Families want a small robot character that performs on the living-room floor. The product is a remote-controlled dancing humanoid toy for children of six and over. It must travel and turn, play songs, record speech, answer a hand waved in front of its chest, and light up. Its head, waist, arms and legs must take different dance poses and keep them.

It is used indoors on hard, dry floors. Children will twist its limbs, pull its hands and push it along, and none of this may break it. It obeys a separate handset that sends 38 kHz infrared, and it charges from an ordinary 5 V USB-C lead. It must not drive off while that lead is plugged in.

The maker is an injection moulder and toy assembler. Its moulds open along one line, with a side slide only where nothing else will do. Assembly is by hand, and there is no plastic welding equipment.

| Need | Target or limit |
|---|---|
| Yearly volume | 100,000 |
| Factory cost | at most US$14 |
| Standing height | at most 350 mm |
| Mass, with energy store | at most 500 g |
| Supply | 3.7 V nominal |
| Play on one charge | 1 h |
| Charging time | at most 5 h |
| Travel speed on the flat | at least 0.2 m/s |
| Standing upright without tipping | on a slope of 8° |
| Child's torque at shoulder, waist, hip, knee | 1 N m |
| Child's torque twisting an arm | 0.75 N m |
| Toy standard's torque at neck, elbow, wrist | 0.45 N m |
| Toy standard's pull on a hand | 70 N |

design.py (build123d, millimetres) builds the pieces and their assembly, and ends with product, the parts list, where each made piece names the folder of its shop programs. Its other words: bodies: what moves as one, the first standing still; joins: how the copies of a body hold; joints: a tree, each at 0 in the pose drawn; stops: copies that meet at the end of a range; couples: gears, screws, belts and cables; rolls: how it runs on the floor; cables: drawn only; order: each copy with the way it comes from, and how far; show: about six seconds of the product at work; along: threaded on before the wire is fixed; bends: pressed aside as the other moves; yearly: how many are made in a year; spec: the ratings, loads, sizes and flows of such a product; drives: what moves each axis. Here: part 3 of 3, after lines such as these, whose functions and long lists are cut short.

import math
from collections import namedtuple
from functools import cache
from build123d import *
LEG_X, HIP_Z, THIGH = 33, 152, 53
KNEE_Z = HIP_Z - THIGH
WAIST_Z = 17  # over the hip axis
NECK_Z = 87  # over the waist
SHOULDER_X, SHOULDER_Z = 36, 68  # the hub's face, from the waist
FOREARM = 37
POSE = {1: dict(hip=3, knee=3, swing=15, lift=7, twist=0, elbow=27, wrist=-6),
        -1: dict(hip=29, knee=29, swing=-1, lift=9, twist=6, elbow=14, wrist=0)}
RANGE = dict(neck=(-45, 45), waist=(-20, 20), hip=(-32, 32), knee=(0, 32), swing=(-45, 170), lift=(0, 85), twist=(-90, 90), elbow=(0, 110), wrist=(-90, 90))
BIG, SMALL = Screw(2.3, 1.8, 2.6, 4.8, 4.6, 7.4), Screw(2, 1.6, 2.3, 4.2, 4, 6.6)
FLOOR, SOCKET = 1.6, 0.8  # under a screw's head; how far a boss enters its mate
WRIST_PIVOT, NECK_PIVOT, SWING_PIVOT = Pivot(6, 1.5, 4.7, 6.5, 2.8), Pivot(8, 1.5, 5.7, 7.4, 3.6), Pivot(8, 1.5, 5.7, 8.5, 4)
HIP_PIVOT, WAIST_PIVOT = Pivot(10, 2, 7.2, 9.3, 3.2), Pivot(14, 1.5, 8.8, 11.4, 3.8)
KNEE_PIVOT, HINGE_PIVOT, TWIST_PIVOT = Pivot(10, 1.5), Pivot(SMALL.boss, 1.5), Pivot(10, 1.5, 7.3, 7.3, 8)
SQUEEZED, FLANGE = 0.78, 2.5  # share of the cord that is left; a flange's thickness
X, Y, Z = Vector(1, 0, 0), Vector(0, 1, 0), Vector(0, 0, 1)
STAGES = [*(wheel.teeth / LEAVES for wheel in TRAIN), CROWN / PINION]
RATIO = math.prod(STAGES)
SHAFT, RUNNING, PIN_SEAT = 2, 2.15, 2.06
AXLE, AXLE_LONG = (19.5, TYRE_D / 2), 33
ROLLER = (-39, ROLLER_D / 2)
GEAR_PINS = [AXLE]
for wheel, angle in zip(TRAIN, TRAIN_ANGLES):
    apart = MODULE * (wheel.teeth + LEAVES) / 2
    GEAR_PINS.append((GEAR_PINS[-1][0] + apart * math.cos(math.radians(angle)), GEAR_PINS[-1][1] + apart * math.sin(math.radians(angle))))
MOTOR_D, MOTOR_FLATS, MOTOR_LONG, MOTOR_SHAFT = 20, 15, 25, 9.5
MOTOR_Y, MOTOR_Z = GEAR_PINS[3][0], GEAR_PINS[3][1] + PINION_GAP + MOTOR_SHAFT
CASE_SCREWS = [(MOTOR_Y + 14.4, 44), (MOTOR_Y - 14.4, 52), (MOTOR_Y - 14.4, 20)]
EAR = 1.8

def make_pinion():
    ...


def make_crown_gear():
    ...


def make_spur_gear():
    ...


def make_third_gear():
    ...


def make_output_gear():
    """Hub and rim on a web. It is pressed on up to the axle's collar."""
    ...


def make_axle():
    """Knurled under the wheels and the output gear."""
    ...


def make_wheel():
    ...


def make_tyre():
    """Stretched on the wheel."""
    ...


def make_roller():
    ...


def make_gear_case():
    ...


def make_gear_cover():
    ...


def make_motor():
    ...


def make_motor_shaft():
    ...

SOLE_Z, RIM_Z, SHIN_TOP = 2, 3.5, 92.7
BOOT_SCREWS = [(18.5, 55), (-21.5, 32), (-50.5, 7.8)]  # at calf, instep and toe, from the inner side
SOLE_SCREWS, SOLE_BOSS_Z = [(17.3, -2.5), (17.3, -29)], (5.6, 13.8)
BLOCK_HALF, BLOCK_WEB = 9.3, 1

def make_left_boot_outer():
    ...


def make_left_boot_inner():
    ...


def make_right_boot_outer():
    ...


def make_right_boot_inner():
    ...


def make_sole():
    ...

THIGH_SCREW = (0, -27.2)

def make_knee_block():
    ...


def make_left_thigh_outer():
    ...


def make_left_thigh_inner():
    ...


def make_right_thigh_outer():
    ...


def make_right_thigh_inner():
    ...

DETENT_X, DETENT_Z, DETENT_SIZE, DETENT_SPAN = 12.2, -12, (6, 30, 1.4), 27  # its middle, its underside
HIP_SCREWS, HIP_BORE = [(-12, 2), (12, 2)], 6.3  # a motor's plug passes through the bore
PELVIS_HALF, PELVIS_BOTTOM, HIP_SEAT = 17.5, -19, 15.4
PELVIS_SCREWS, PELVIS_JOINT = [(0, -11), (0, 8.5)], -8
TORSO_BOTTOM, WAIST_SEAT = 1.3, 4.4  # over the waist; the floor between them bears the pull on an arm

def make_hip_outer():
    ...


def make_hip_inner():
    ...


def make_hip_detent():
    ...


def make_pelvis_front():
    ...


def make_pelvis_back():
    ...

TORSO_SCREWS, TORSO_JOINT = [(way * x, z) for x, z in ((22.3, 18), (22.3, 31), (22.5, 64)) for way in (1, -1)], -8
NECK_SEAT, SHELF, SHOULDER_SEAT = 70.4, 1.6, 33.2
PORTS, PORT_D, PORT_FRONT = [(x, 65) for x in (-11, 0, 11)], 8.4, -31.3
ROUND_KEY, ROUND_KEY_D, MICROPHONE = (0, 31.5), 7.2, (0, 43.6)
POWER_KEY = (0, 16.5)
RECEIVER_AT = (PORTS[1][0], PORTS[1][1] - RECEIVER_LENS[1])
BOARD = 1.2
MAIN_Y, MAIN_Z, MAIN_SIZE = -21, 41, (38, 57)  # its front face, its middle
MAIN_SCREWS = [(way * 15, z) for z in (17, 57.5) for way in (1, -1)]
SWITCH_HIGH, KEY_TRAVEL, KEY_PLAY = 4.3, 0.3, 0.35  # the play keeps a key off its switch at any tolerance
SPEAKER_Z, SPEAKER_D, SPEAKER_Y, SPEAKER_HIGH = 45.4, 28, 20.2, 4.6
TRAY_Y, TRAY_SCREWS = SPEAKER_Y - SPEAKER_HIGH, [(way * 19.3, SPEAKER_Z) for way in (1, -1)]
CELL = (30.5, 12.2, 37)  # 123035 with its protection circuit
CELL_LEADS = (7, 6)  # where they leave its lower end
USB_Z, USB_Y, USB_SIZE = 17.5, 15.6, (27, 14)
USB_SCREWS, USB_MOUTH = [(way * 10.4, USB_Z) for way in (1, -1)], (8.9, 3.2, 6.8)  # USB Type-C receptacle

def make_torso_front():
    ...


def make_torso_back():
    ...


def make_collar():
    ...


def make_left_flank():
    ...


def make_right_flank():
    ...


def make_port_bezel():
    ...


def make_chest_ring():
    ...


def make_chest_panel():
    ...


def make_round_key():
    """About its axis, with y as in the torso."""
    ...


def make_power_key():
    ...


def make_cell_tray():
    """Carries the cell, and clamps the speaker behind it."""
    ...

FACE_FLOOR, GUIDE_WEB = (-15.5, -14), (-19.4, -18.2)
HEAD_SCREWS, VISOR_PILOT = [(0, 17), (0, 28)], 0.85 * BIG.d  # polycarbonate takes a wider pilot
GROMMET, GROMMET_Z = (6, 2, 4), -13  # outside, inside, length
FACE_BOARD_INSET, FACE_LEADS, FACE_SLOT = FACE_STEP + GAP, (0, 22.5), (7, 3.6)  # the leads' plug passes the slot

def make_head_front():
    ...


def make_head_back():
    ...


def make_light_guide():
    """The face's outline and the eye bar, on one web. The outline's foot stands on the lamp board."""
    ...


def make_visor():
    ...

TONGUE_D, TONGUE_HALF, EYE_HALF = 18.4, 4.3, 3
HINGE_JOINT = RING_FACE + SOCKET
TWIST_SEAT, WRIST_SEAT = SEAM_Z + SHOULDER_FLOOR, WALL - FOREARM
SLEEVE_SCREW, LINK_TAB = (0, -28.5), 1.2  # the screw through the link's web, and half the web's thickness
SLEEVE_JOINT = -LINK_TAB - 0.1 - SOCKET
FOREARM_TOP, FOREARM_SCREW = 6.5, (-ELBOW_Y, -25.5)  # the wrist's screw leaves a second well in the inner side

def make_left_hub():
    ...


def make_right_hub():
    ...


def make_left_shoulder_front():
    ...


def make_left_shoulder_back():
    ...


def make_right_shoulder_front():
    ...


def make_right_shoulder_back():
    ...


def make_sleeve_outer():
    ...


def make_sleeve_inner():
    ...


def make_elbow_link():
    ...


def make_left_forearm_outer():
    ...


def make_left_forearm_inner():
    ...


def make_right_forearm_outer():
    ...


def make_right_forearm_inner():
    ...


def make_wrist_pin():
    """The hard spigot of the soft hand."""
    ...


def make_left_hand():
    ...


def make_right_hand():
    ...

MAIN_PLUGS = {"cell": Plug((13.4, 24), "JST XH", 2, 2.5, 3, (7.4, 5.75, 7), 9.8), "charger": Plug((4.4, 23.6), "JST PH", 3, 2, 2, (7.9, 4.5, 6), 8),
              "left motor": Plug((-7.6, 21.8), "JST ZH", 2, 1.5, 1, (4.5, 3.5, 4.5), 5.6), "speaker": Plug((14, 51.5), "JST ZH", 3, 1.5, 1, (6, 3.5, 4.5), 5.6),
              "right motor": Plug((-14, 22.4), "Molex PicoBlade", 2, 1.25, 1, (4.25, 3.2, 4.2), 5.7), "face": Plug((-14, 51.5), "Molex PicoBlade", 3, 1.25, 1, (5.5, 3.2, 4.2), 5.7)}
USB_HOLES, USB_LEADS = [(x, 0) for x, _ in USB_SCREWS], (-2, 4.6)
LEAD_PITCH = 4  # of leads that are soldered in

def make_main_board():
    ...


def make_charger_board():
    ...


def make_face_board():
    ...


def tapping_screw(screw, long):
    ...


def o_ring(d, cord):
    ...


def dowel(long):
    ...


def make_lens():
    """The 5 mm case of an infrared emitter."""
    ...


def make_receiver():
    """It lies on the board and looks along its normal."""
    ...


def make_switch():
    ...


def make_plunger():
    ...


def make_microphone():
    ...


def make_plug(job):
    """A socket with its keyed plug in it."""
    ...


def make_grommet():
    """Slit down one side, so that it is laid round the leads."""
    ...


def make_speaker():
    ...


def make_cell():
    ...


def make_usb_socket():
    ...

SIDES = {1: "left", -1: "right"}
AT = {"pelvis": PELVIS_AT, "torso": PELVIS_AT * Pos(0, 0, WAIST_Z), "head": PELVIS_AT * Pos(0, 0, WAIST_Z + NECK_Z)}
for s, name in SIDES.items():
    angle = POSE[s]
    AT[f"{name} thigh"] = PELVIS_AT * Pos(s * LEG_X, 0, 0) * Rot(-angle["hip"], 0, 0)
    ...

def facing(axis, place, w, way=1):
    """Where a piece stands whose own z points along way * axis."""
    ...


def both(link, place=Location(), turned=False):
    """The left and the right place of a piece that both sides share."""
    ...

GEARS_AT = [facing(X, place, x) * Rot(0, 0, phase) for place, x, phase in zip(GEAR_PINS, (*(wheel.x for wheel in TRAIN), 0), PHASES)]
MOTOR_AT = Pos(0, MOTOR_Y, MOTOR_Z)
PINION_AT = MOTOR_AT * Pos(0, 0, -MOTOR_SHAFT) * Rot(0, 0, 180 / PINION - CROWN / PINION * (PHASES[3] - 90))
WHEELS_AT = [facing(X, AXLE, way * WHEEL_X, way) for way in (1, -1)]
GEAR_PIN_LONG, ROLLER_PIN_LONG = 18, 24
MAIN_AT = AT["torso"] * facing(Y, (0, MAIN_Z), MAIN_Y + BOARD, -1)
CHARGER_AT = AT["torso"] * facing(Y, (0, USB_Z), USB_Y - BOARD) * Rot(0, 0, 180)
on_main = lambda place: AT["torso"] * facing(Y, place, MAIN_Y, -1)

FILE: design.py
plugged = lambda job: AT["torso"] * facing(Y, MAIN_PLUGS[job].place, MAIN_Y + BOARD) * make_plug(job)

# Screws and O-rings, as (piece, what it is for, body, place, the way it comes from)
FITTINGS = []


def screws(piece, job, body, axis, places, w, way):
    FITTINGS.extend((piece, job, body, facing(axis, place, w, way), axis * way) for place in places)


def ring(pivot, job, body, axis, place, seat, way):
    FITTINGS.append((f"O-ring {pivot.d}x{pivot.cord}", job, body, facing(axis, place, seat + way * SQUEEZED * pivot.cord / 2), axis * way))


for s, name in SIDES.items():
    shin, thigh, under = f"{name} shin", f"{name} thigh", SOCKET + FLOOR
    screws("Screw", f"{name} case", shin, X, CASE_SCREWS, -EAR, -1)
    screws("Screw", f"{name} boot", shin, X, BOOT_SCREWS, -s * under, -s)
    screws("Screw", f"{name} sole", shin, Z, [(way * x, y) for x, y in SOLE_SCREWS for way in (1, -1)], SOLE_Z + 2.1, -1)
    screws("Screw", thigh, thigh, X, [(0, -THIGH), THIGH_SCREW], -s * under, -s)
    screws("Small screw", f"{name} hip", thigh, X, HIP_SCREWS, -s * under, -s)
    screws("Small screw", f"{name} elbow", f"{name} forearm", X, [(0, 0)], -s * (HINGE_JOINT + FLOOR), -s)
    screws("Small screw", f"{name} wrist", f"{name} forearm", X, [FOREARM_SCREW], -s * under, -s)
    screws("Small screw", f"{name} sleeve", f"{name} sleeve", X, [SLEEVE_SCREW], s * (SLEEVE_JOINT - FLOOR), -s)
    screws("Small screw", f"{name} shoulder", f"{name} shoulder", Y, [(0, 0)], HINGE_JOINT + FLOOR, 1)
    ring(HIP_PIVOT, f"{name} hip ring", thigh, X, (0, 0), s * (HIP_SEAT - LEG_X), -s)
    for way in (1, -1):
        ring(KNEE_PIVOT, f"{name} knee ring", shin, X, (0, KNEE_Z), way * BLOCK_WEB, way)
        ring(HINGE_PIVOT, f"{name} lift ring", f"{name} shoulder", Y, (0, 0), way * EYE_HALF, way)
    ring(SWING_PIVOT, f"{name} swing ring", f"{name} hub", X, (0, 0), s * (SHOULDER_SEAT - SHOULDER_X), -s)
    ring(TWIST_PIVOT, f"{name} twist ring", f"{name} sleeve", Z, (0, 0), TWIST_SEAT, 1)
    ring(HINGE_PIVOT, f"{name} elbow ring", f"{name} forearm", X, (0, 0), -s * EYE_HALF, -s)
    ring(WRIST_PIVOT, f"{name} wrist ring", f"{name} hand", Z, (0, 0), WRIST_SEAT + FOREARM, 1)
screws("Screw", "pelvis", "pelvis", Y, PELVIS_SCREWS, PELVIS_JOINT + FLOOR, 1)
screws("Screw", "torso", "torso", Y, TORSO_SCREWS, TORSO_JOINT + FLOOR, 1)
screws("Long screw", "head", "head", Y, HEAD_SCREWS, FACE_FLOOR[1] + FLOOR, 1)
screws("Board screw", "main board", "torso", Y, MAIN_SCREWS, MAIN_Y + BOARD, 1)
screws("Board screw", "charger", "torso", Y, USB_SCREWS, USB_Y - BOARD, -1)
screws("Board screw", "tray", "torso", Y, TRAY_SCREWS, TRAY_Y - 1.3, -1)
ring(WAIST_PIVOT, "waist ring", "pelvis", Z, (0, 0), WAIST_Z + WAIST_SEAT, 1)
ring(NECK_PIVOT, "neck ring", "head", Z, (0, 0), NECK_SEAT - NECK_Z, -1)
SCREW_SIZES = {"Screw": (BIG, 8), "Long screw": (BIG, 10), "Small screw": (SMALL, 8), "Board screw": (SMALL, 6)}
RING_SIZES = {f"O-ring {pivot.d}x{pivot.cord}": pivot for pivot in (HINGE_PIVOT, WRIST_PIVOT, NECK_PIVOT, KNEE_PIVOT, HIP_PIVOT, WAIST_PIVOT)}


def fitted(piece):
    shape = tapping_screw(*SCREW_SIZES[piece]) if piece in SCREW_SIZES else o_ring(*RING_SIZES[piece][:2])
    return [AT[body] * place * shape for kind, _, body, place, _ in FITTINGS if kind == piece]


def copies(shape, *places):
    return [place * shape for place in places]


if __name__ == "__main__":
    assembly = Compound(children=[
        AT["pelvis"] * make_pelvis_front(),  # Pelvis front-1
        AT["pelvis"] * make_pelvis_back(),  # Pelvis back-1
        *copies(make_hip_detent(), *[AT["pelvis"] * Pos(s * DETENT_X, 0, DETENT_Z) for s in SIDES]),  # Hip detent
        *copies(make_hip_outer(), *both("thigh", turned=True)),  # Hip outer
        *copies(make_hip_inner(), *both("thigh", turned=True)),  # Hip inner
        AT["left thigh"] * make_left_thigh_outer(),  # Left thigh outer-1
        AT["left thigh"] * make_left_thigh_inner(),  # Left thigh inner-1
        AT["right thigh"] * make_right_thigh_outer(),  # Right thigh outer-1
        AT["right thigh"] * make_right_thigh_inner(),  # Right thigh inner-1
        *copies(make_knee_block(), *both("shin", Pos(0, 0, KNEE_Z))),  # Knee block
        AT["left shin"] * make_left_boot_outer(),  # Left boot outer-1
        AT["left shin"] * make_left_boot_inner(),  # Left boot inner-1
        AT["right shin"] * make_right_boot_outer(),  # Right boot outer-1
        AT["right shin"] * make_right_boot_inner(),  # Right boot inner-1
        *copies(make_sole(), *both("shin")),  # Sole
        *copies(make_gear_case(), *both("shin")),  # Gear case
        *copies(make_gear_cover(), *both("shin")),  # Gear cover
        *copies(make_motor(), *both("shin", MOTOR_AT)),  # Motor
        *copies(make_motor_shaft(), *both("shin", MOTOR_AT)),  # Motor shaft
        *copies(make_pinion(), *both("shin", PINION_AT)),  # Pinion
        *copies(make_crown_gear(), *both("shin", GEARS_AT[3])),  # Crown gear
        *copies(make_spur_gear(), *both("shin", GEARS_AT[2])),  # Spur gear
        *copies(make_third_gear(), *both("shin", GEARS_AT[1])),  # Third gear
        *copies(make_output_gear(), *both("shin", GEARS_AT[0])),  # Output gear
        *copies(dowel(GEAR_PIN_LONG), *[at for place in GEAR_PINS[1:] for at in both("shin", facing(X, place, 0.2 - GEAR_PIN_LONG / 2))]),  # Gear pin
        *copies(make_axle(), *both("shin", facing(X, AXLE, 0))),  # Axle
        *copies(make_wheel(), *both("shin", WHEELS_AT[0]), *both("shin", WHEELS_AT[1])),  # Wheel
        *copies(make_tyre(), *both("shin", WHEELS_AT[0]), *both("shin", WHEELS_AT[1])),  # Tyre
        *copies(make_roller(), *both("shin", facing(X, ROLLER, 0))),  # Roller
        *copies(dowel(ROLLER_PIN_LONG), *both("shin", facing(X, ROLLER, -ROLLER_PIN_LONG / 2))),  # Roller pin
        AT["torso"] * make_torso_front(),  # Torso front-1
        AT["torso"] * make_torso_back(),  # Torso back-1
        AT["torso"] * make_collar(),  # Collar-1
        AT["torso"] * make_left_flank(),  # Left flank-1
        AT["torso"] * make_right_flank(),  # Right flank-1
        AT["torso"] * make_port_bezel(),  # Port bezel-1
        AT["torso"] * make_chest_ring(),  # Chest ring-1
        AT["torso"] * make_chest_panel(),  # Chest panel-1
        AT["torso"] * Pos(0, 0, ROUND_KEY[1]) * make_round_key(),  # Round key-1
        AT["torso"] * make_power_key(),  # Power key-1
        MAIN_AT * make_main_board(),  # Main board-1
        *copies(make_switch(), on_main(ROUND_KEY), on_main(POWER_KEY)),  # Switch
        *copies(make_plunger(), on_main(ROUND_KEY), on_main(POWER_KEY)),  # Switch plunger
        *copies(make_lens(), on_main(PORTS[0]), on_main(PORTS[2])),  # Infrared emitter
        on_main(RECEIVER_AT) * make_receiver(),  # Infrared receiver-1
        on_main(MICROPHONE) * make_microphone(),  # Microphone-1
        plugged("cell"),  # Cell plug-1
        plugged("charger"),  # Charger plug-1
        plugged("left motor"),  # Left motor plug-1
        plugged("speaker"),  # Speaker plug-1
        plugged("right motor"),  # Right motor plug-1
        plugged("face"),  # Face plug-1
        AT["torso"] * facing(Y, (0, SPEAKER_Z), TRAY_Y) * make_speaker(),  # Speaker-1
        AT["torso"] * make_cell_tray(),  # Cell tray-1
        AT["torso"] * Pos(0, TRAY_Y - 1.35 - CELL[1] / 2, SPEAKER_Z) * make_cell(),  # Cell-1
        CHARGER_AT * make_charger_board(),  # Charger board-1
        CHARGER_AT * Pos(0, 0, BOARD) * make_usb_socket(),  # USB socket-1
        AT["head"] * make_head_front(),  # Head front-1
        AT["head"] * make_head_back(),  # Head back-1
        AT["head"] * make_light_guide(),  # Light guide-1
        AT["head"] * make_visor(),  # Visor-1
        AT["head"] * facing(Y, (0, 0), FACE_FLOOR[0], -1) * make_face_board(),  # Face board-1
        AT["head"] * Pos(0, 0, GROMMET_Z) * make_grommet(),  # Cable grommet-1
        AT["left hub"] * make_left_hub(),  # Left hub-1
        AT["right hub"] * make_right_hub(),  # Right hub-1
        AT["left shoulder"] * make_left_shoulder_front(),  # Left shoulder front-1
        AT["left shoulder"] * make_left_shoulder_back(),  # Left shoulder back-1
        AT["right shoulder"] * make_right_shoulder_front(),  # Right shoulder front-1
        AT["right shoulder"] * make_right_shoulder_back(),  # Right shoulder back-1
        *copies(make_sleeve_outer(), *both("sleeve", turned=True)),  # Sleeve outer
        *copies(make_sleeve_inner(), *both("sleeve", turned=True)),  # Sleeve inner
        *copies(make_elbow_link(), *both("sleeve")),  # Elbow link
        AT["left forearm"] * make_left_forearm_outer(),  # Left forearm outer-1
        AT["left forearm"] * make_left_forearm_inner(),  # Left forearm inner-1
        AT["right forearm"] * make_right_forearm_outer(),  # Right forearm outer-1
        AT["right forearm"] * make_right_forearm_inner(),  # Right forearm inner-1
        *copies(make_wrist_pin(), *both("hand")),  # Wrist pin
        AT["left hand"] * make_left_hand(),  # Left hand-1
        AT["right hand"] * make_right_hand(),  # Right hand-1
        *fitted("Screw"),  # Screw
        *fitted("Long screw"),  # Long screw
        *fitted("Small screw"),  # Small screw
        *fitted("Board screw"),  # Board screw
        *fitted("O-ring 4x1.5"),  # O-ring 4x1.5
        *fitted("O-ring 6x1.5"),  # O-ring 6x1.5
        *fitted("O-ring 8x1.5"),  # O-ring 8x1.5
        *fitted("O-ring 10x1.5"),  # O-ring 10x1.5
        *fitted("O-ring 10x2"),  # O-ring 10x2
        *fitted("O-ring 14x1.5"),  # O-ring 14x1.5
    ])


# ---------------------------------------------------------------- the product
def point(link, *where):
    return [round(c, 3) for c in (AT[link] * Pos(*where)).position]


def direction(link, way):
    return [round(c, 6) for c in (AT[link] * Pos(way)).position - AT[link].position]


NAMED = [(f"{kind}-{sum(f[0] == kind for f in FITTINGS[:k + 1])}", job, body, way) for k, (kind, job, body, _, way) in enumerate(FITTINGS)]


def named(job):
    return [copy for copy, what, _, _ in NAMED if what == job]


def put(what, link=None, way=None, travel=45):
    step = {"put": [what] if isinstance(what, str) else what}
    return step | {"from": direction(link, way), "travel": travel} if link else step


def fit(job, travel=45):
    """The step that drives one set of screws, or slips one ring on."""
    _, _, body, way = next(f for f in NAMED if f[1] == job)
    return put(named(job), body, way, travel)


def stretch(rings):
    """An O-ring goes over its flange, or a tyre over its wheel."""
    return {"put": rings, "in_place": "opened"}


def group(name, *steps):
    return {"group": name, "steps": list(steps)}


def hinge(name, on, moves, link, where, axis, **more):
    return {"name": name, "type": "hinge", "on": on, "moves": moves, "at": point(link, *where), "axis": direction(link, axis), **more}


def wire(finish, *through, d=0.9):
    """28 AWG, or 24 AWG from the cell."""
    return {"d": d, "finish": finish, "through": [[link, point(link, *where), direction(link, Vector(way).normalized())] for link, where, way in through]}


WHITE, GREY, DARK = "#eeeeea plastic", "#5c5e63 plastic", "#26272e plastic"
MOULDED = {
    ("ABS", WHITE): ["Pelvis front", "Pelvis back", "Torso front", "Torso back", "Chest panel", "Round key", "Power key", "Sleeve outer", "Sleeve inner",
                     *(f"{side} {piece}" for side in ("Left", "Right") for piece in ("thigh outer", "thigh inner", "boot outer", "boot inner", "shoulder front", "shoulder back", "forearm outer", "forearm inner"))],
    ("ABS", GREY): ["Hip outer", "Hip inner", "Knee block", "Wheel", "Cell tray"],
    ("ABS", DARK): ["Sole", "Collar", "Left flank", "Right flank", "Port bezel", "Head front", "Head back", "Left hub", "Right hub", "Wrist pin"],
    ("acetal (POM)", "white plastic"): ["Pinion", "Spur gear", "Third gear", "Output gear", "Hip detent"], ("PA6", "#e8dfb8 plastic"): ["Crown gear"],
    ("acetal (POM)", "black plastic"): ["Roller", "Gear case", "Gear cover"], ("acetal (POM)", DARK): ["Elbow link"],
    ("PC", "#35c8ff plastic"): ["Light guide"], ("PC", "#b9a4f5 plastic"): ["Chest ring"], ("PC", "#141a38 plastic"): ["Visor"],
    ("TPU", "#33343b plastic"): ["Left hand", "Right hand"], ("TPE", "black rubber"): ["Tyre"]}
MADE = MOULDED | {("cold-heading steel C10C", "nickel"): ["Axle"], ("FR4", "green plastic"): ["Main board", "Charger board", "Face board"]}
MOTOR, SWITCH = "130-size brushed DC motor 3.7 V 1.5 W, 10000 rpm, with knurled shaft and 100 nF capacitor", "tact switch 6 x 6 x 4.3, sprung, 1.6 N"
pieces = {name: {"folder": name.lower().replace(" ", "_"), "material": material, "finish": finish} for (material, finish), names in MADE.items() for name in names}
pieces["Hip detent"]["flexible"] = True
# Only a socket is soldered; its plug pulls out
pieces |= {f"{job.capitalize()} plug": {"bought": f"{plug.series} {plug.pins}-pin socket with keyed plug, {plug.amps} A", "finish": "white plastic", "grams": 0.25} for job, plug in MAIN_PLUGS.items()}
pieces |= {name: {"bought": f"TAPPING {screw.d}x{long}"} for name, (screw, long) in SCREW_SIZES.items()}
pieces |= {name: {"bought": f"ORING {pivot.d}x{pivot.cord}", "material": "rubber EPDM"} for name, pivot in RING_SIZES.items()}
pieces |= {
    "Gear pin": {"bought": f"ISO2338 {SHAFT}x{GEAR_PIN_LONG}"}, "Roller pin": {"bought": f"ISO2338 {SHAFT}x{ROLLER_PIN_LONG}"},
    "Motor": {"bought": MOTOR, "material": "steel", "finish": "zinc steel", "grams": 16.5}, "Motor shaft": {"bought": MOTOR, "material": "steel", "finish": "steel", "grams": 0.9},
    "Switch": {"bought": SWITCH, "finish": "black plastic", "grams": 0.25}, "Switch plunger": {"bought": SWITCH, "finish": "black plastic", "grams": 0.05},
    "Infrared emitter": {"bought": "infrared LED 5 mm, 940 nm, 1.25 V 0.015 W", "finish": "#10142c plastic", "grams": 0.3},
    "Infrared receiver": {"bought": "infrared receiver IRM-H638T, 38 kHz, top view, 3 V", "finish": "#10142c plastic", "grams": 0.15},
    "Microphone": {"bought": "electret microphone 6 x 5", "finish": "black plastic", "grams": 0.4},
    "Speaker": {"bought": "speaker 28 mm 8 ohm 1 W", "finish": "zinc steel", "grams": 5.5},
    "Cell": {"bought": "lithium polymer cell 123035, 3.7 V 1200 mAh 5 C, with a protection circuit that cuts off by its own thermistor", "finish": "aluminium", "grams": 23},
    "Cable grommet": {"bought": "slit rubber cable grommet 6 x 2 x 4", "material": "rubber", "finish": "black rubber", "grams": 0.12},
    "USB socket": {"bought": "USB-C socket, upright, 6 pins, 5 V", "finish": "nickel", "grams": 0.8}}

PLUGS = {job: f"{job.capitalize()} plug-1" for job in MAIN_PLUGS}
ON_MAIN = ["Switch-1", "Switch-2", "Infrared emitter-1", "Infrared emitter-2", "Infrared receiver-1", "Microphone-1"]
bodies = {
    "pelvis": ["Pelvis front-1", "Pelvis back-1", "Hip detent-1", "Hip detent-2"],
    "torso": [f"{name}-1" for name in ("Torso front", "Torso back", "Collar", "Left flank", "Right flank", "Port bezel", "Chest ring", "Chest panel", "Main board", "Speaker",
                                       "Cell tray", "Cell", "Charger board", "USB socket")] + ON_MAIN + list(PLUGS.values()),
    "head": ["Head front-1", "Head back-1", "Light guide-1", "Visor-1", "Face board-1", "Cable grommet-1"],
    "round key": ["Round key-1", "Switch plunger-1"], "power key": ["Power key-1", "Switch plunger-2"]}
joins = [[copy, "Main board-1", "solder"] for copy in ON_MAIN + list(PLUGS.values())] + [["USB socket-1", "Charger board-1", "solder"]]
joins += [["Cell-1", "Cell tray-1", "glue"]]  # by pull-tab adhesive tape, so that it can be changed
# The waist turns once the right hand is clear of the hip
joints = [hinge("waist", "pelvis", "torso", "torso", (0, 0, 0), Z, range=RANGE["waist"], after={"right lift": 30}, holds_by=[*named("waist ring"), "Torso front-1"]),
          hinge("neck", "torso", "head", "head", (0, 0, 0), Z, range=RANGE["neck"], holds_by=[*named("neck ring"), "Torso front-1"])]
joints += [{"name": key, "type": "slide", "on": "torso", "moves": key, "at": point("torso", 0, MAIN_Y - SWITCH_HIGH, z), "axis": [0, 1, 0], "range": [0, KEY_TRAVEL]}
           for key, (_, z) in (("round key", ROUND_KEY), ("power key", POWER_KEY))]
couples, drives, stops, order, cables = [], [], [], [], []
STEP = POSE[-1]["hip"] - POSE[1]["hip"]
BOTH_FEET = {"right hip": -STEP, "right knee": -STEP}
UPRIGHT = {f"{side} {job}": -POSE[s][job] for s, side in SIDES.items() for job in ("hip", "knee")}  # the hips in their detents, the knees at their stops

for n, (s, side) in enumerate(SIDES.items(), 1):
    Side, shin, thigh, hub, shoulder, sleeve, forearm, hand = side.title(), *(f"{side} {link}" for link in ("shin", "thigh", "hub", "shoulder", "sleeve", "forearm", "hand"))
    pins, wheels, tyres = [f"Gear pin-{n + 2 * k}" for k in range(3)], [f"Wheel-{n}", f"Wheel-{n + 2}"], [f"Tyre-{n}", f"Tyre-{n + 2}"]
    train = [(f"{side} axle", f"Output gear-{n}"), (f"{side} third gear", f"Third gear-{n}"), (f"{side} second gear", f"Spur gear-{n}"), (f"{side} crown gear", f"Crown gear-{n}"), (f"{side} rotor", f"Pinion-{n}")]
    bodies |= {body: [gear] for body, gear in train} | {
        thigh: [f"Hip outer-{n}", f"Hip inner-{n}", f"{Side} thigh outer-1", f"{Side} thigh inner-1"],
        shin: [f"{Side} boot outer-1", f"{Side} boot inner-1", *pins, *(f"{name}-{n}" for name in ("Knee block", "Sole", "Gear case", "Gear cover", "Motor", "Roller pin"))],
        f"{side} axle": [f"Axle-{n}", f"Output gear-{n}", *wheels, *tyres], f"{side} rotor": [f"Motor shaft-{n}", f"Pinion-{n}"], f"{side} roller": [f"Roller-{n}"],
        hub: [f"{Side} hub-1"], shoulder: [f"{Side} shoulder front-1", f"{Side} shoulder back-1"], sleeve: [f"Sleeve outer-{n}", f"Sleeve inner-{n}", f"Elbow link-{n}"],
        forearm: [f"{Side} forearm outer-1", f"{Side} forearm inner-1"], hand: [f"{Side} hand-1", f"Wrist pin-{n}"]}
    joins += [[copy, f"Axle-{n}", "press"] for copy in (f"Output gear-{n}", *wheels)]
    joins += [[tyre, wheel, "press"] for tyre, wheel in zip(tyres, wheels)]  # stretched over the wheel's ring
    joins += [[f"Pinion-{n}", f"Motor shaft-{n}", "press"], [f"Wrist pin-{n}", f"{Side} hand-1", "glue"]]
    joins += [[f"Knee block-{n}", f"{Side} boot outer-1", "press"], *([f"Hip {half}-{n}", f"{Side} thigh {half}-1", "press"] for half in ("outer", "inner"))]

    # A hanging hand meets hip and thigh, so an arm is first lifted, or swung forward to come right in
    arm_out = {f"{side} lift": 30}
    for job, on, moves, where, axis, seat, more in (
            ("hip", "pelvis", thigh, (0, 0, 0), -X, "Pelvis front-1", {"lifted": True, "after": arm_out}),
            ("knee", thigh, shin, (0, 0, KNEE_Z), X, f"{Side} thigh {'outer' if s > 0 else 'inner'}-1", {"lifted": True}),
            ("swing", "torso", hub, (0, 0, 0), -X, "Torso front-1", {"after": arm_out | BOTH_FEET}),
            ("lift", hub, shoulder, (0, 0, 0), Y * -s, f"{Side} hub-1", {"after": {f"{side} swing": 80} | BOTH_FEET}),
            ("twist", shoulder, sleeve, (0, 0, 0), Z * s, f"{Side} shoulder front-1", {"after": {f"{side} lift": 60}}),
            ("elbow", sleeve, forearm, (0, 0, 0), -X, f"Elbow link-{n}", {"after": arm_out}),
            ("wrist", forearm, hand, (0, 0, 0), Z * s, f"{Side} forearm outer-1", {"after": arm_out})):
        joints.append(hinge(f"{side} {job}", on, moves, moves, where, axis, range=[end - POSE[s][job] for end in RANGE[job]], holds_by=[named(f"{side} {job} ring")[0], seat], **more))
    stops += [{"joint": f"{side} wrist", "at": end - POSE[s]["wrist"], "between": [f"Wrist pin-{n}", f"{Side} forearm {half}-1"]} for end, half in zip(RANGE["wrist"], ("inner", "outer"))]
    joints += [hinge(body, shin, body, shin, (0, *place), X) for (body, _), place in zip(train, GEAR_PINS)]
    joints += [hinge(f"{side} rotor", shin, f"{side} rotor", shin, (0, MOTOR_Y, MOTOR_Z), Z), hinge(f"{side} roller", shin, f"{side} roller", shin, (0, *ROLLER), X)]
    couples += [{"follows": fast, "drive": slow, "ratio": -ratio, "between": [small, large]}
                for (slow, large), (fast, small), ratio in zip(train, train[1:], STAGES)]
    # The motor gives 0.6 mN m for good and 1.4 at the driver's limit of 0.5 A, through gears that pass on 55%. At 10000 rpm it rolls at 0.22 m/s.
    # The controller ramps it at 0.5 m/s2. It would lift its rollers at 1.8 upright and at 0.8 with both knees at 29 degrees; beyond that the heel skids catch it.
    drives.append({"joint": f"{side} axle", "by": [f"Motor-{n}", f"Motor shaft-{n}"], "rated": round(0.0006 * RATIO * 0.55, 3), "peak": round(0.0014 * RATIO * 0.55, 3), "speed": round(10000 * 6 / RATIO)})

    inward, (back_ring, front_ring) = X * -s, named(f"{side} lift ring")
    order += [
        group(f"{side} motor", put([f"Motor-{n}", f"Motor shaft-{n}"]), put(f"Pinion-{n}", shin, -Z, 10)),
        group(f"{side} axle", put(f"Axle-{n}"), put(f"Output gear-{n}", shin, -X, 20)),
        *(group(wheel.lower(), put(wheel), stretch([tyre])) for wheel, tyre in zip(wheels, tyres)),
        group(f"{side} drive", put(f"Gear case-{n}"), put(pins, shin, X),
              *(put(what, shin, X) for what in (train[2][1], train[1][1], f"@{side} axle", f"@{side} motor", train[3][1], f"Gear cover-{n}")), fit(f"{side} case"),
              *(put(f"@{wheel.lower()}", shin, way, 15) for wheel, way in zip(wheels, (X, -X)))),
        group(f"{side} knee", put(f"Knee block-{n}"), *(put(copy, shin, way, 15) for copy, way in zip(named(f"{side} knee ring"), (X, -X)))),
        # The outer halves lie open while the motor's lead is laid in; its plug goes through the spigot of the inner hip half, and the inner halves close the leg
        group(f"{side} leg", put(f"{Side} boot outer-1"),
              *(put(what, shin, inward, 60) for what in (f"Roller pin-{n}", f"Roller-{n}", f"@{side} drive", f"{Side} thigh outer-1", f"@{side} knee", f"Hip outer-{n}", f"Hip inner-{n}")),
              fit(f"{side} hip"), stretch(named(f"{side} hip ring")), put(f"{Side} thigh inner-1", thigh, inward), fit(thigh), put(f"{Side} boot inner-1", shin, inward, 60),
              fit(f"{side} boot"), put(f"Sole-{n}", shin, -Z, 15), fit(f"{side} sole", 15)),
        group(hand, put(f"Wrist pin-{n}"), stretch(named(f"{side} wrist ring")), put(f"{Side} hand-1", hand, -Z, 20)),
        group(forearm, put(f"{Side} forearm outer-1"), put(f"@{hand}", forearm, inward), put(f"Elbow link-{n}", forearm, inward), fit(f"{side} elbow ring", 15),
              put(f"{Side} forearm inner-1", forearm, inward), fit(f"{side} elbow"), fit(f"{side} wrist"),
              put(f"Sleeve outer-{n}", sleeve, -inward), put(f"Sleeve inner-{n}", sleeve, inward), fit(sleeve), stretch(named(f"{side} twist ring"))),
        group(f"{side} arm", put(f"{Side} shoulder front-1"), put(f"@{forearm}", shoulder, Y),
              put(front_ring, shoulder, Y, 15), put(f"{Side} hub-1", shoulder, Y), put(back_ring, shoulder, Y, 15),
              put(f"{Side} shoulder back-1", shoulder, Y), fit(shoulder), stretch(named(f"{side} swing ring")))]

for copy, _, body, _ in NAMED:
    bodies[body].append(copy)

order += [
    group("legs", put("Pelvis front-1"), put(["Hip detent-1", "Hip detent-2"], "pelvis", Y), put("@left leg", "pelvis", Y), put("@right leg", "pelvis", Y), put("Pelvis back-1", "pelvis", Y), fit("pelvis"), stretch(named("waist ring"))),
    group("head", put("Visor-1"), *(put(f"{name}-1", "head", Y) for name in ("Light guide", "Face board", "Head front", "Cable grommet", "Head back")), fit("head"),
          put("Collar-1", "head", -Z), stretch(named("neck ring"))),
    group("main board", put("Main board-1"), *(put([f"Switch-{n}", f"Switch plunger-{n}"], "torso", -Y, 10) for n in (1, 2)), put(ON_MAIN[2:], "torso", -Y, 10), put(list(PLUGS.values()), "torso", Y, 10)),
    group("charger", put("Charger board-1"), put("USB socket-1", "torso", Y, 10)),
    group("back", put("Torso back-1"), put("Speaker-1", "torso", -Y), put("@charger", "torso", -Y), fit("charger"), put("Cell tray-1", "torso", -Y), fit("tray"), put("Cell-1", "torso", -Y)),
    put("Torso front-1"),
    *(put(what, "torso", Y) for what in ("Chest ring-1", "Chest panel-1", "Round key-1", "Power key-1", "Port bezel-1", "@main board")), fit("main board"),
    *(put(what, "torso", Y, 60) for what in ("Left flank-1", "Right flank-1", "@head", "@legs", "@left arm", "@right arm", "@back")), fit("torso")]

# Supply rails
#   VBUS 5 V, 0.5 A: USB socket to the charger board, which charges the cell at 300 mA over the charger leads, in 4.5 hours.
#        The middle lead takes VBUS to the main board, where it holds the controller in reset: the toy can't run on its charging cable.
#   VBAT 3.7 V, 1.2 A with both motors, speaker and lamps on, which 1200 mAh give for an hour: the protected cell feeds the motor driver,
#        the speaker's transistor and all lamps through a resettable fuse of 1.5 A. A Zener diode holds it to 5.6 V when the toy is pushed along.
#   +3V0 3 V, 40 mA: regulator on the main board, for the controller, the flash memory and the infrared emitters.
#   SENSE 3 V, 1.2 mA: an output of the controller, for infrared receiver and microphone; it also wakes the motor driver.
# Loads: each foot motor (0.3 A) hangs on one bridge of a DRV8847, by two leads through waist, hip and knee. The driver limits it to 0.5 A, so that
# a blocked motor takes 1.1 W of the 1.5 W that it bears. The speaker hangs on its transistor, and so do the face lamps, by two leads through the neck.
# The power key wakes the controller, or has it switch driver, lamps and sensors off.
# Leads make a loop in each hip block for the knee's travel. Those of cell, charger and speaker are 100 mm long, so that the back lies open beside the front while they are plugged in.
def plug(job, pole):
    (x, z), _, pins, pitch, _, _, mated = MAIN_PLUGS[job]
    return "torso", (x + pole * pitch * (pins - 1) / 2, MAIN_Y + BOARD + mated, z), Y


for pole, finish in ((1, "red plastic"), (-1, "black plastic")):
    apart = 0.55 * pole
    for s, side in SIDES.items():
        thigh, shin, lane = f"{side} thigh", f"{side} shin", -6 * s + apart
        cables.append(wire(
            finish, plug(f"{side} motor", pole), ("torso", (-5 + 3 * s + apart, -6, 16), (0.5, 0.5, -1)), ("torso", (2.8 * s, 2 * apart, 7), -Z),
            ("pelvis", (3.8 * s, apart, WAIST_Z - 1), (0.15 * s, 0, -1)), ("pelvis", (5.2 * s, apart, 5), -Z), ("pelvis", (9.5 * s, apart, 0.5), X * s),
            (thigh, (-6 * s, apart, 0), X * s), (thigh, (2 * s, 3 + apart, -1), X * s), (thigh, (7 * s, 2 + apart, 3.5), Z), (thigh, (3 * s, apart - 0.5, 8), X * -s),
            (thigh, (-s, apart - 3, 3), -Z), (thigh, (apart, -5.5, -13), -Z), (thigh, (apart - s, -6.2, THIGH_SCREW[1]), -Z), (thigh, (lane, -4.5, 13 - THIGH), -Z),
            (shin, (lane, -8.6, KNEE_Z + 2), (0, -0.25, -1)), (shin, (lane, -4.5, KNEE_Z - 8.5), (0, 1, -1)), (shin, (lane, -0.5, KNEE_Z - 16), -Z),
            (shin, (0, MOTOR_Y - 3 * pole * s, MOTOR_Z + MOTOR_LONG + 4), -Z)))
    cables += [
        wire(finish, plug("face", pole), ("torso", (-6 + apart, -7, 58), (0.6, 0.5, 1)), ("torso", (apart, 0, NECK_SEAT - 4), Z), ("head", (apart, 0, GROMMET_Z + 2), Z), ("head", (apart, 0, -2), Z),
             ("head", (6.5 * pole, -9.5, 9), (0.2 * pole, -0.5, 1)), ("head", (5 * pole, -11.3, 19), (-0.3 * pole, -0.2, 1)), ("head", (pole * LEAD_PITCH / 2, FACE_FLOOR[0], FACE_LEADS[1]), -Y)),
        wire(finish, plug("cell", pole), ("torso", (13.4 + 0.8 * pole, -5, 30), Z), ("torso", (13.4 + 0.8 * pole, -4, 50), Z), ("torso", (8, -4, 55.4 + 0.8 * pole), -X),
             ("torso", (2.6 - 0.8 * pole, -4, 50), -Z), ("torso", (4 - 0.8 * pole, -4, 20), -Z), ("torso", (5.5 - 0.8 * pole, 1, 14.5), Y),
             ("torso", (CELL_LEADS[0] - pole, CELL_LEADS[1], 20), Z), ("torso", (CELL_LEADS[0] - pole, CELL_LEADS[1], SPEAKER_Z - CELL[2] / 2), Z), d=1.3),
        wire(finish, plug("speaker", pole), ("torso", (19, -10 - apart, 56 + apart), (1, 0, 0.2)), ("torso", (25 + apart, -10, 50), -Z), ("torso", (25 + apart, -10, 42), -Z), ("torso", (25 + apart, -6, 38), Y),
             ("torso", (25 + apart, -2, 42), Z), ("torso", (25 + apart, -2, 53), Z), ("torso", (24.5 + apart, 2, 57), Y), ("torso", (24.5 + apart, 6, 53), -Z), ("torso", (24.5 + apart, 6, 45), -Z),
             ("torso", (22 + apart, 8.5 + apart, 41), (-1, 1, 0)), ("torso", (19.5 + apart, 10.5, 46), Z),
             ("torso", (19, 14, SPEAKER_Z + 8 + apart), (-0.2, 1, 0.2)), ("torso", (8.5, TRAY_Y + 1.3, SPEAKER_Z + 5 + 2 * apart), (-1, 0.1, -0.4)))]
for pole, finish in ((1, "red plastic"), (0, "yellow plastic"), (-1, "black plastic")):
    apart, pad_x, pad_z = 1.1 * pole, pole * LEAD_PITCH - USB_LEADS[0], USB_Z + USB_LEADS[1]
    cables.append(wire(
        finish, plug("charger", pole), ("torso", (4.4 + apart, -8, 28), Z), ("torso", (-3 + apart, -8, 47), (-0.3, 0, 1)), ("torso", (-8, -4, 52 + apart), (-1, 0.6, 0)),
        ("torso", (-12 - apart, -1, 46), -Z), ("torso", (-12 - apart, -1, 20), -Z), ("torso", (-8, 3, 15 - apart), (1, 0.7, 0)), ("torso", (-1.5 + 2 * apart, 6, 18 - apart), (1, 0.4, 1)),
        ("torso", (pad_x, USB_Y - BOARD - 3, pad_z), Y), ("torso", (pad_x, USB_Y - BOARD, pad_z), Y)))

PULL = (AT["left hand"].position - AT["left shoulder"].position).normalized()  # a pulled arm lines up with its shoulder

product = {
    "name": "Dancing humanoid toy robot", "yearly": 100000,
    "pieces": pieces, "bodies": bodies, "joins": joins, "joints": joints, "stops": stops, "couples": couples, "drives": drives, "cables": cables, "order": order,
    "bends": [[f"Hip detent-{n}", f"Hip inner-{n}"] for n in (1, 2)],
    "rolls": {"along": [0, -1, 0], "wheels": [["left axle", "Tyre-1", "Tyre-3"], ["left roller", "Roller-1"], ["right axle", "Tyre-2", "Tyre-4"], ["right roller", "Roller-2"]]},
    "show": [
        {"move": BOTH_FEET | {"left lift": 25, "right lift": 25}, "seconds": 0.5},
        {"move": {"left hip": STEP, "left knee": STEP}, "seconds": 0.4}, {"move": UPRIGHT, "light": True, "seconds": 0.4},
        {"move": {"waist": 18, "neck": -35, "left swing": 70, "left elbow": 65, "right swing": -35}, "seconds": 0.6},
        {"move": {"roll": 140}, "seconds": 1.1},
        {"move": {"waist": -18, "neck": 35, "left swing": -35, "left elbow": 0, "right swing": 110, "right elbow": 70, "right wrist": 60}, "seconds": 0.7},
        {"move": {"roll": 40}, "seconds": 0.9},
        {"move": {"waist": 0, "neck": 0, "left lift": 70, "right lift": 70, "left swing": 0, "right swing": 0, "left elbow": 60, "left twist": 80, "right twist": 70, "left wrist": -60}, "seconds": 0.7},
        {"move": {"roll": 180}, "seconds": 1.1}],
    "spec": {"size": [None, None, 310], "grams": 439, "volts": 3.7, "run_hours": 1,
             # A child's 10 N at the end of a long limb or of the bent arm; the toy standard's 0.45 N m and 70 N on the rest
             "loads": [*({"joint": joint, "newton_metres": 1} for joint in ("left swing", "left lift", "left hip", "left knee", "waist")),
                       {"joint": "left twist", "newton_metres": 0.75}, *({"joint": joint, "newton_metres": 0.45} for joint in ("neck", "left elbow", "left wrist")),
                       {"on": "Left hand-1", "newtons": 70, "way": list(PULL), "at": point("left hand", 0, 0, 0)}]}}
